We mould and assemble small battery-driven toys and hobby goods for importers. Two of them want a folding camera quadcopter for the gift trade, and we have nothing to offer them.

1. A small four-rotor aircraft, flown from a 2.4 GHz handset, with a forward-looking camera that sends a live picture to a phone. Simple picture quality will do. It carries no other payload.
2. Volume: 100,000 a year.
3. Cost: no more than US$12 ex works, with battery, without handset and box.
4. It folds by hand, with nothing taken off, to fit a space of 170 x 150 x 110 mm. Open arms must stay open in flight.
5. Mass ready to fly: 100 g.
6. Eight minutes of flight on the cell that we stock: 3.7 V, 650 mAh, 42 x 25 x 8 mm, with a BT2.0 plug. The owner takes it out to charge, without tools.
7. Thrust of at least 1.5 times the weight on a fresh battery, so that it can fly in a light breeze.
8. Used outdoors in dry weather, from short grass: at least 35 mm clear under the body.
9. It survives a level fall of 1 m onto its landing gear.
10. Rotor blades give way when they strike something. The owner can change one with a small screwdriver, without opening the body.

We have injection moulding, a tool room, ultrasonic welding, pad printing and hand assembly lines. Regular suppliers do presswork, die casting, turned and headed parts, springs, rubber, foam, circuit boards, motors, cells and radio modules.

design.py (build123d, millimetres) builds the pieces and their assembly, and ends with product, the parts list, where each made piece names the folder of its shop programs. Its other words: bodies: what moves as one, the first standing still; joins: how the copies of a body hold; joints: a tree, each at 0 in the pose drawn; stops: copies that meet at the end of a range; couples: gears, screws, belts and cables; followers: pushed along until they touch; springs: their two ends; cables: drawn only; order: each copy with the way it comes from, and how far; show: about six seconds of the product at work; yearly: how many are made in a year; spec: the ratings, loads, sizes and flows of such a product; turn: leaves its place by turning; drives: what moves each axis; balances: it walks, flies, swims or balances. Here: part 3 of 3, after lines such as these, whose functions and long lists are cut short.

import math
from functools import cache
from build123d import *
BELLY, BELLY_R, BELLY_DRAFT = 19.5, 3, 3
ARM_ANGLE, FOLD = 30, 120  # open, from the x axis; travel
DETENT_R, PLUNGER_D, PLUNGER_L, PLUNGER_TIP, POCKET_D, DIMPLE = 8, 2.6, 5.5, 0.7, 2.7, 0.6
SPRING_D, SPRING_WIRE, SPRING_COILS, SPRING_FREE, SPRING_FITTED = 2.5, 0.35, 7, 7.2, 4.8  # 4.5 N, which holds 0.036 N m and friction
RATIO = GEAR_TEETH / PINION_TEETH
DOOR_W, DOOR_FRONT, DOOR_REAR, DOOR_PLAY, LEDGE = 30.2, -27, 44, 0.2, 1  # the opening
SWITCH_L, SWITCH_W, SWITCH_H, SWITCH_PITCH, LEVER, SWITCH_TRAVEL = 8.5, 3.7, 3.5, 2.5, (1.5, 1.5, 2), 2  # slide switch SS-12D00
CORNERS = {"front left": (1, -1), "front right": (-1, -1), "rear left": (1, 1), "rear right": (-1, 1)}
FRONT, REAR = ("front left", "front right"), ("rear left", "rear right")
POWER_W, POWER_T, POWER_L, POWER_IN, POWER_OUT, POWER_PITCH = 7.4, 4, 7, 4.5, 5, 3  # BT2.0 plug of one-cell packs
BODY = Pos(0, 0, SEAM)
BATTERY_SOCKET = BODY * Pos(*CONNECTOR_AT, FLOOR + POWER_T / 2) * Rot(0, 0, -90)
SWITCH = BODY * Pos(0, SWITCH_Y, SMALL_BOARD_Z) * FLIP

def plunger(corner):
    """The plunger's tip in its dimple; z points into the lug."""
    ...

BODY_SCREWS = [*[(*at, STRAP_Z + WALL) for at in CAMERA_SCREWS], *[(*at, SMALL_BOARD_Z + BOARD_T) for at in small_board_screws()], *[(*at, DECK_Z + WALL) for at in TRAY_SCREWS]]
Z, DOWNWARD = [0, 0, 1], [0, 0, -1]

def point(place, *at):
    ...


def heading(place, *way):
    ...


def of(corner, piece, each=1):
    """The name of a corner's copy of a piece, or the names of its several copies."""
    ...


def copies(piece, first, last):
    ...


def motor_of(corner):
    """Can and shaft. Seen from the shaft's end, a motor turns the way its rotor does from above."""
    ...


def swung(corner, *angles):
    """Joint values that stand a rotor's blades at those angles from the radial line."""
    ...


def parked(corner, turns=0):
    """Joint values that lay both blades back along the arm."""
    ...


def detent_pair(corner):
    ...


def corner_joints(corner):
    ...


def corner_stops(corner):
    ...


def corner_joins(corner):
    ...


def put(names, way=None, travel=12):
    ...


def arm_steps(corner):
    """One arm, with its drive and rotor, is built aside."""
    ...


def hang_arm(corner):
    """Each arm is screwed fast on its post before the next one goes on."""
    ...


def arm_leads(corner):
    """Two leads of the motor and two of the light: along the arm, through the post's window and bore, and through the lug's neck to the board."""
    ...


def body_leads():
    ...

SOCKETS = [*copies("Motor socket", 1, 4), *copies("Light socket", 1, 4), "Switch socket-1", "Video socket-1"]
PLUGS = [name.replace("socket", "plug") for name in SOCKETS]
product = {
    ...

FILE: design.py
    "joins": [
        *[[name, "Lower shell-1", "snap"] for name in copies("Skid", 1, 2)],
        ["Battery door-1", "Lower shell-1", "snap"],
        ["Battery pad-1", "Battery door-1", "glue"],
        ["Video aerial-1", "Lower shell-1", "glue"],
        ["Camera lens-1", "Camera-1", "glue"],  # by the module's maker
        ["Camera pad-1", "Camera strap-1", "glue"],
        ["Barometer collar-1", "Flight board-1", "glue"],
        ["Barometer foam-1", "Barometer collar-1", "glue"],
        ["Power switch-1", "Switch board-1", "solder"],
        *[[name, "Flight board-1", "solder"] for name in SOCKETS],
        *[[plug, name, "press"] for plug, name in zip([*PLUGS, "Battery plug-1"], [*SOCKETS, "Battery socket-1"])],  # held by their contacts and friction locks, and pulled by hand
        *[join for corner in CORNERS for join in corner_joins(corner)],
    ],
    "joints": [
        *[joint for corner in CORNERS for joint in corner_joints(corner)],
        {"name": "power switch", "type": "slide", "on": "frame", "moves": "switch", "at": point(SWITCH, 0, 0, SWITCH_H), "axis": [1, 0, 0], "range": [0, SWITCH_TRAVEL]},
    ],
    "stops": [
        *[stop for corner in CORNERS for stop in corner_stops(corner)],
        *[{"joint": "power switch", "at": end, "between": ["Power switch lever-1", "Power switch-1"]} for end in (0, SWITCH_TRAVEL)],
    ],
    "couples": [{"follows": f"{corner} motor", "drive": f"{corner} rotor", "ratio": RATIO, "between": [of(corner, "Pinion"), of(corner, "Crown gear")]} for corner in CORNERS],
    "followers": [{"joint": f"{corner} detent", "between": detent_pair(corner), "toward": -1} for corner in CORNERS],
    "springs": [{"copy": of(corner, "Detent spring"), "from": ["frame", point(plunger(corner), 0, 0, PLUNGER_L + SPRING_FITTED)],
                 "to": [f"{corner} detent", point(plunger(corner), 0, 0, PLUNGER_L)]} for corner in CORNERS],
    "drives": [{"joint": f"{corner} rotor", "by": motor_of(corner), "rated": 0.005, "peak": 0.007, "speed": 5500 * 6} for corner in CORNERS],
    "balances": True,
    #   Motors 1 to 4: 2 A each at full power, low-side MOSFETs Q1 to Q4 (5 A, 20 A in pulses) with flywheel diodes and suppressors, J2 to J5 with plus on pin 1, two 26 AWG leads through each hinge post.
    #   Each MOSFET has a 20 milliohm shunt, which U1 reads every millisecond. It cuts the duty back to hold a motor to 2 A on starts and throttle steps,
    #   and stops all four when one has shown a blocked rotor's current for 0.2 s.
    # VSW: VBAT through fuse F1 (0.75 A, resettable) and the slide switch (J10, two leads to the switch board), 0.3 A. With it open, pull-downs hold all four motors off.
    #   Lights: 10 mA each, MOSFET Q5, J6 to J9, two leads through each hinge post. Video board: 0.22 A and a serial line, J11, four leads;
    #   it feeds the camera by a flat cable and its aerial by a coaxial one.
    # +3V0: regulator U5 from VSW, 35 mA, for controller U1, motion sensor U2, barometer U3 and radio U4 with its wire aerial.
    # There are no brakes, encoders or stop button: the handset's stop command cuts the motors.
    "cables": [*[lead for corner in CORNERS for lead in arm_leads(corner)], *body_leads()],
    "order": [
        *[step for corner in CORNERS for step in arm_steps(corner)],
        {"group": "switch", "steps": [put("Switch board-1"), put(["Power switch-1", "Power switch lever-1"], DOWNWARD)]},
        {"group": "controller", "steps": [put("Flight board-1"), put(SOCKETS, Z), put("Barometer collar-1", Z), put("Barometer foam-1", Z), put(copies("Board grommet", 1, 4), Z)]},
        {"group": "strap", "steps": [put("Camera strap-1"), put("Camera pad-1", DOWNWARD)]},
        {"group": "top", "steps": [put("Upper shell-1"), *[step for corner in REAR for step in hang_arm(corner)]]},
        {"group": "connector", "steps": [put("Battery socket-1"), put("Battery plug-1", heading(BATTERY_SOCKET, 0, 1, 0), POWER_IN + 1)]},
        {"group": "door", "steps": [put("Battery door-1"), put("Battery pad-1", Z)]},
        put("Lower shell-1"),
        {"put": ["Camera-1", "Camera lens-1"], "path": [[0, 1.5, 0], [0, 0, 20]]},
        put("@strap", Z), put("Video board-1", Z, 24), put("@switch", Z, 26), put("Battery tray-1", Z, 24), put(copies("Body screw", 1, len(BODY_SCREWS)), Z, 24),
        put("@controller", Z, 16), put(copies("Board screw", 1, 4), Z),
        *[step for corner in FRONT for step in hang_arm(corner)],
        put(PLUGS, Z), put("@top", Z, 30), put([of(corner, "Lug screw") for corner in REAR], DOWNWARD),
        *[step for corner in FRONT for step in (put(of(corner, "Hinge cap"), Z, 14), put(of(corner, "Lug screw"), DOWNWARD, 24))],
        put("Video aerial-1", DOWNWARD), put(copies("Skid", 1, 2), DOWNWARD, 16),
        put("@connector", DOWNWARD),
        put("Battery-1", DOWNWARD, 14),
        {"put": ["@door"], "turn": {"at": point(BODY, 0, DOOR_REAR - DOOR_PLAY, -BELLY), "axis": [1, 0, 0], "angle": 20}, "path": [[0, -2.5, 0], [0, 0, -12]]},
    ],
    "show": [
        {"move": {"power switch": SWITCH_TRAVEL, **{name: value for corner in CORNERS for name, value in swung(corner, 0, 0).items()}}, "light": True, "seconds": 0.6},
        {"move": {f"{corner} rotor": parked(corner, 6)[f"{corner} rotor"] for corner in CORNERS}, "seconds": 2.6, "steady": True},
        {"move": {name: value for corner in CORNERS for name, value in parked(corner, 6).items()}, "seconds": 0.6},
        {"move": {f"{corner} fold": FOLD for corner in CORNERS}, "seconds": 1.3},
        {"move": {f"{corner} fold": 0 for corner in CORNERS}, "seconds": 1.1},
    ],
    "spec": {"grams": 100, "volts": 3.7, "watts": 14.4, "run_hours": 8 / 60, "use": "outdoor"},  # the watts are a flight's mean; hovering takes 12
}
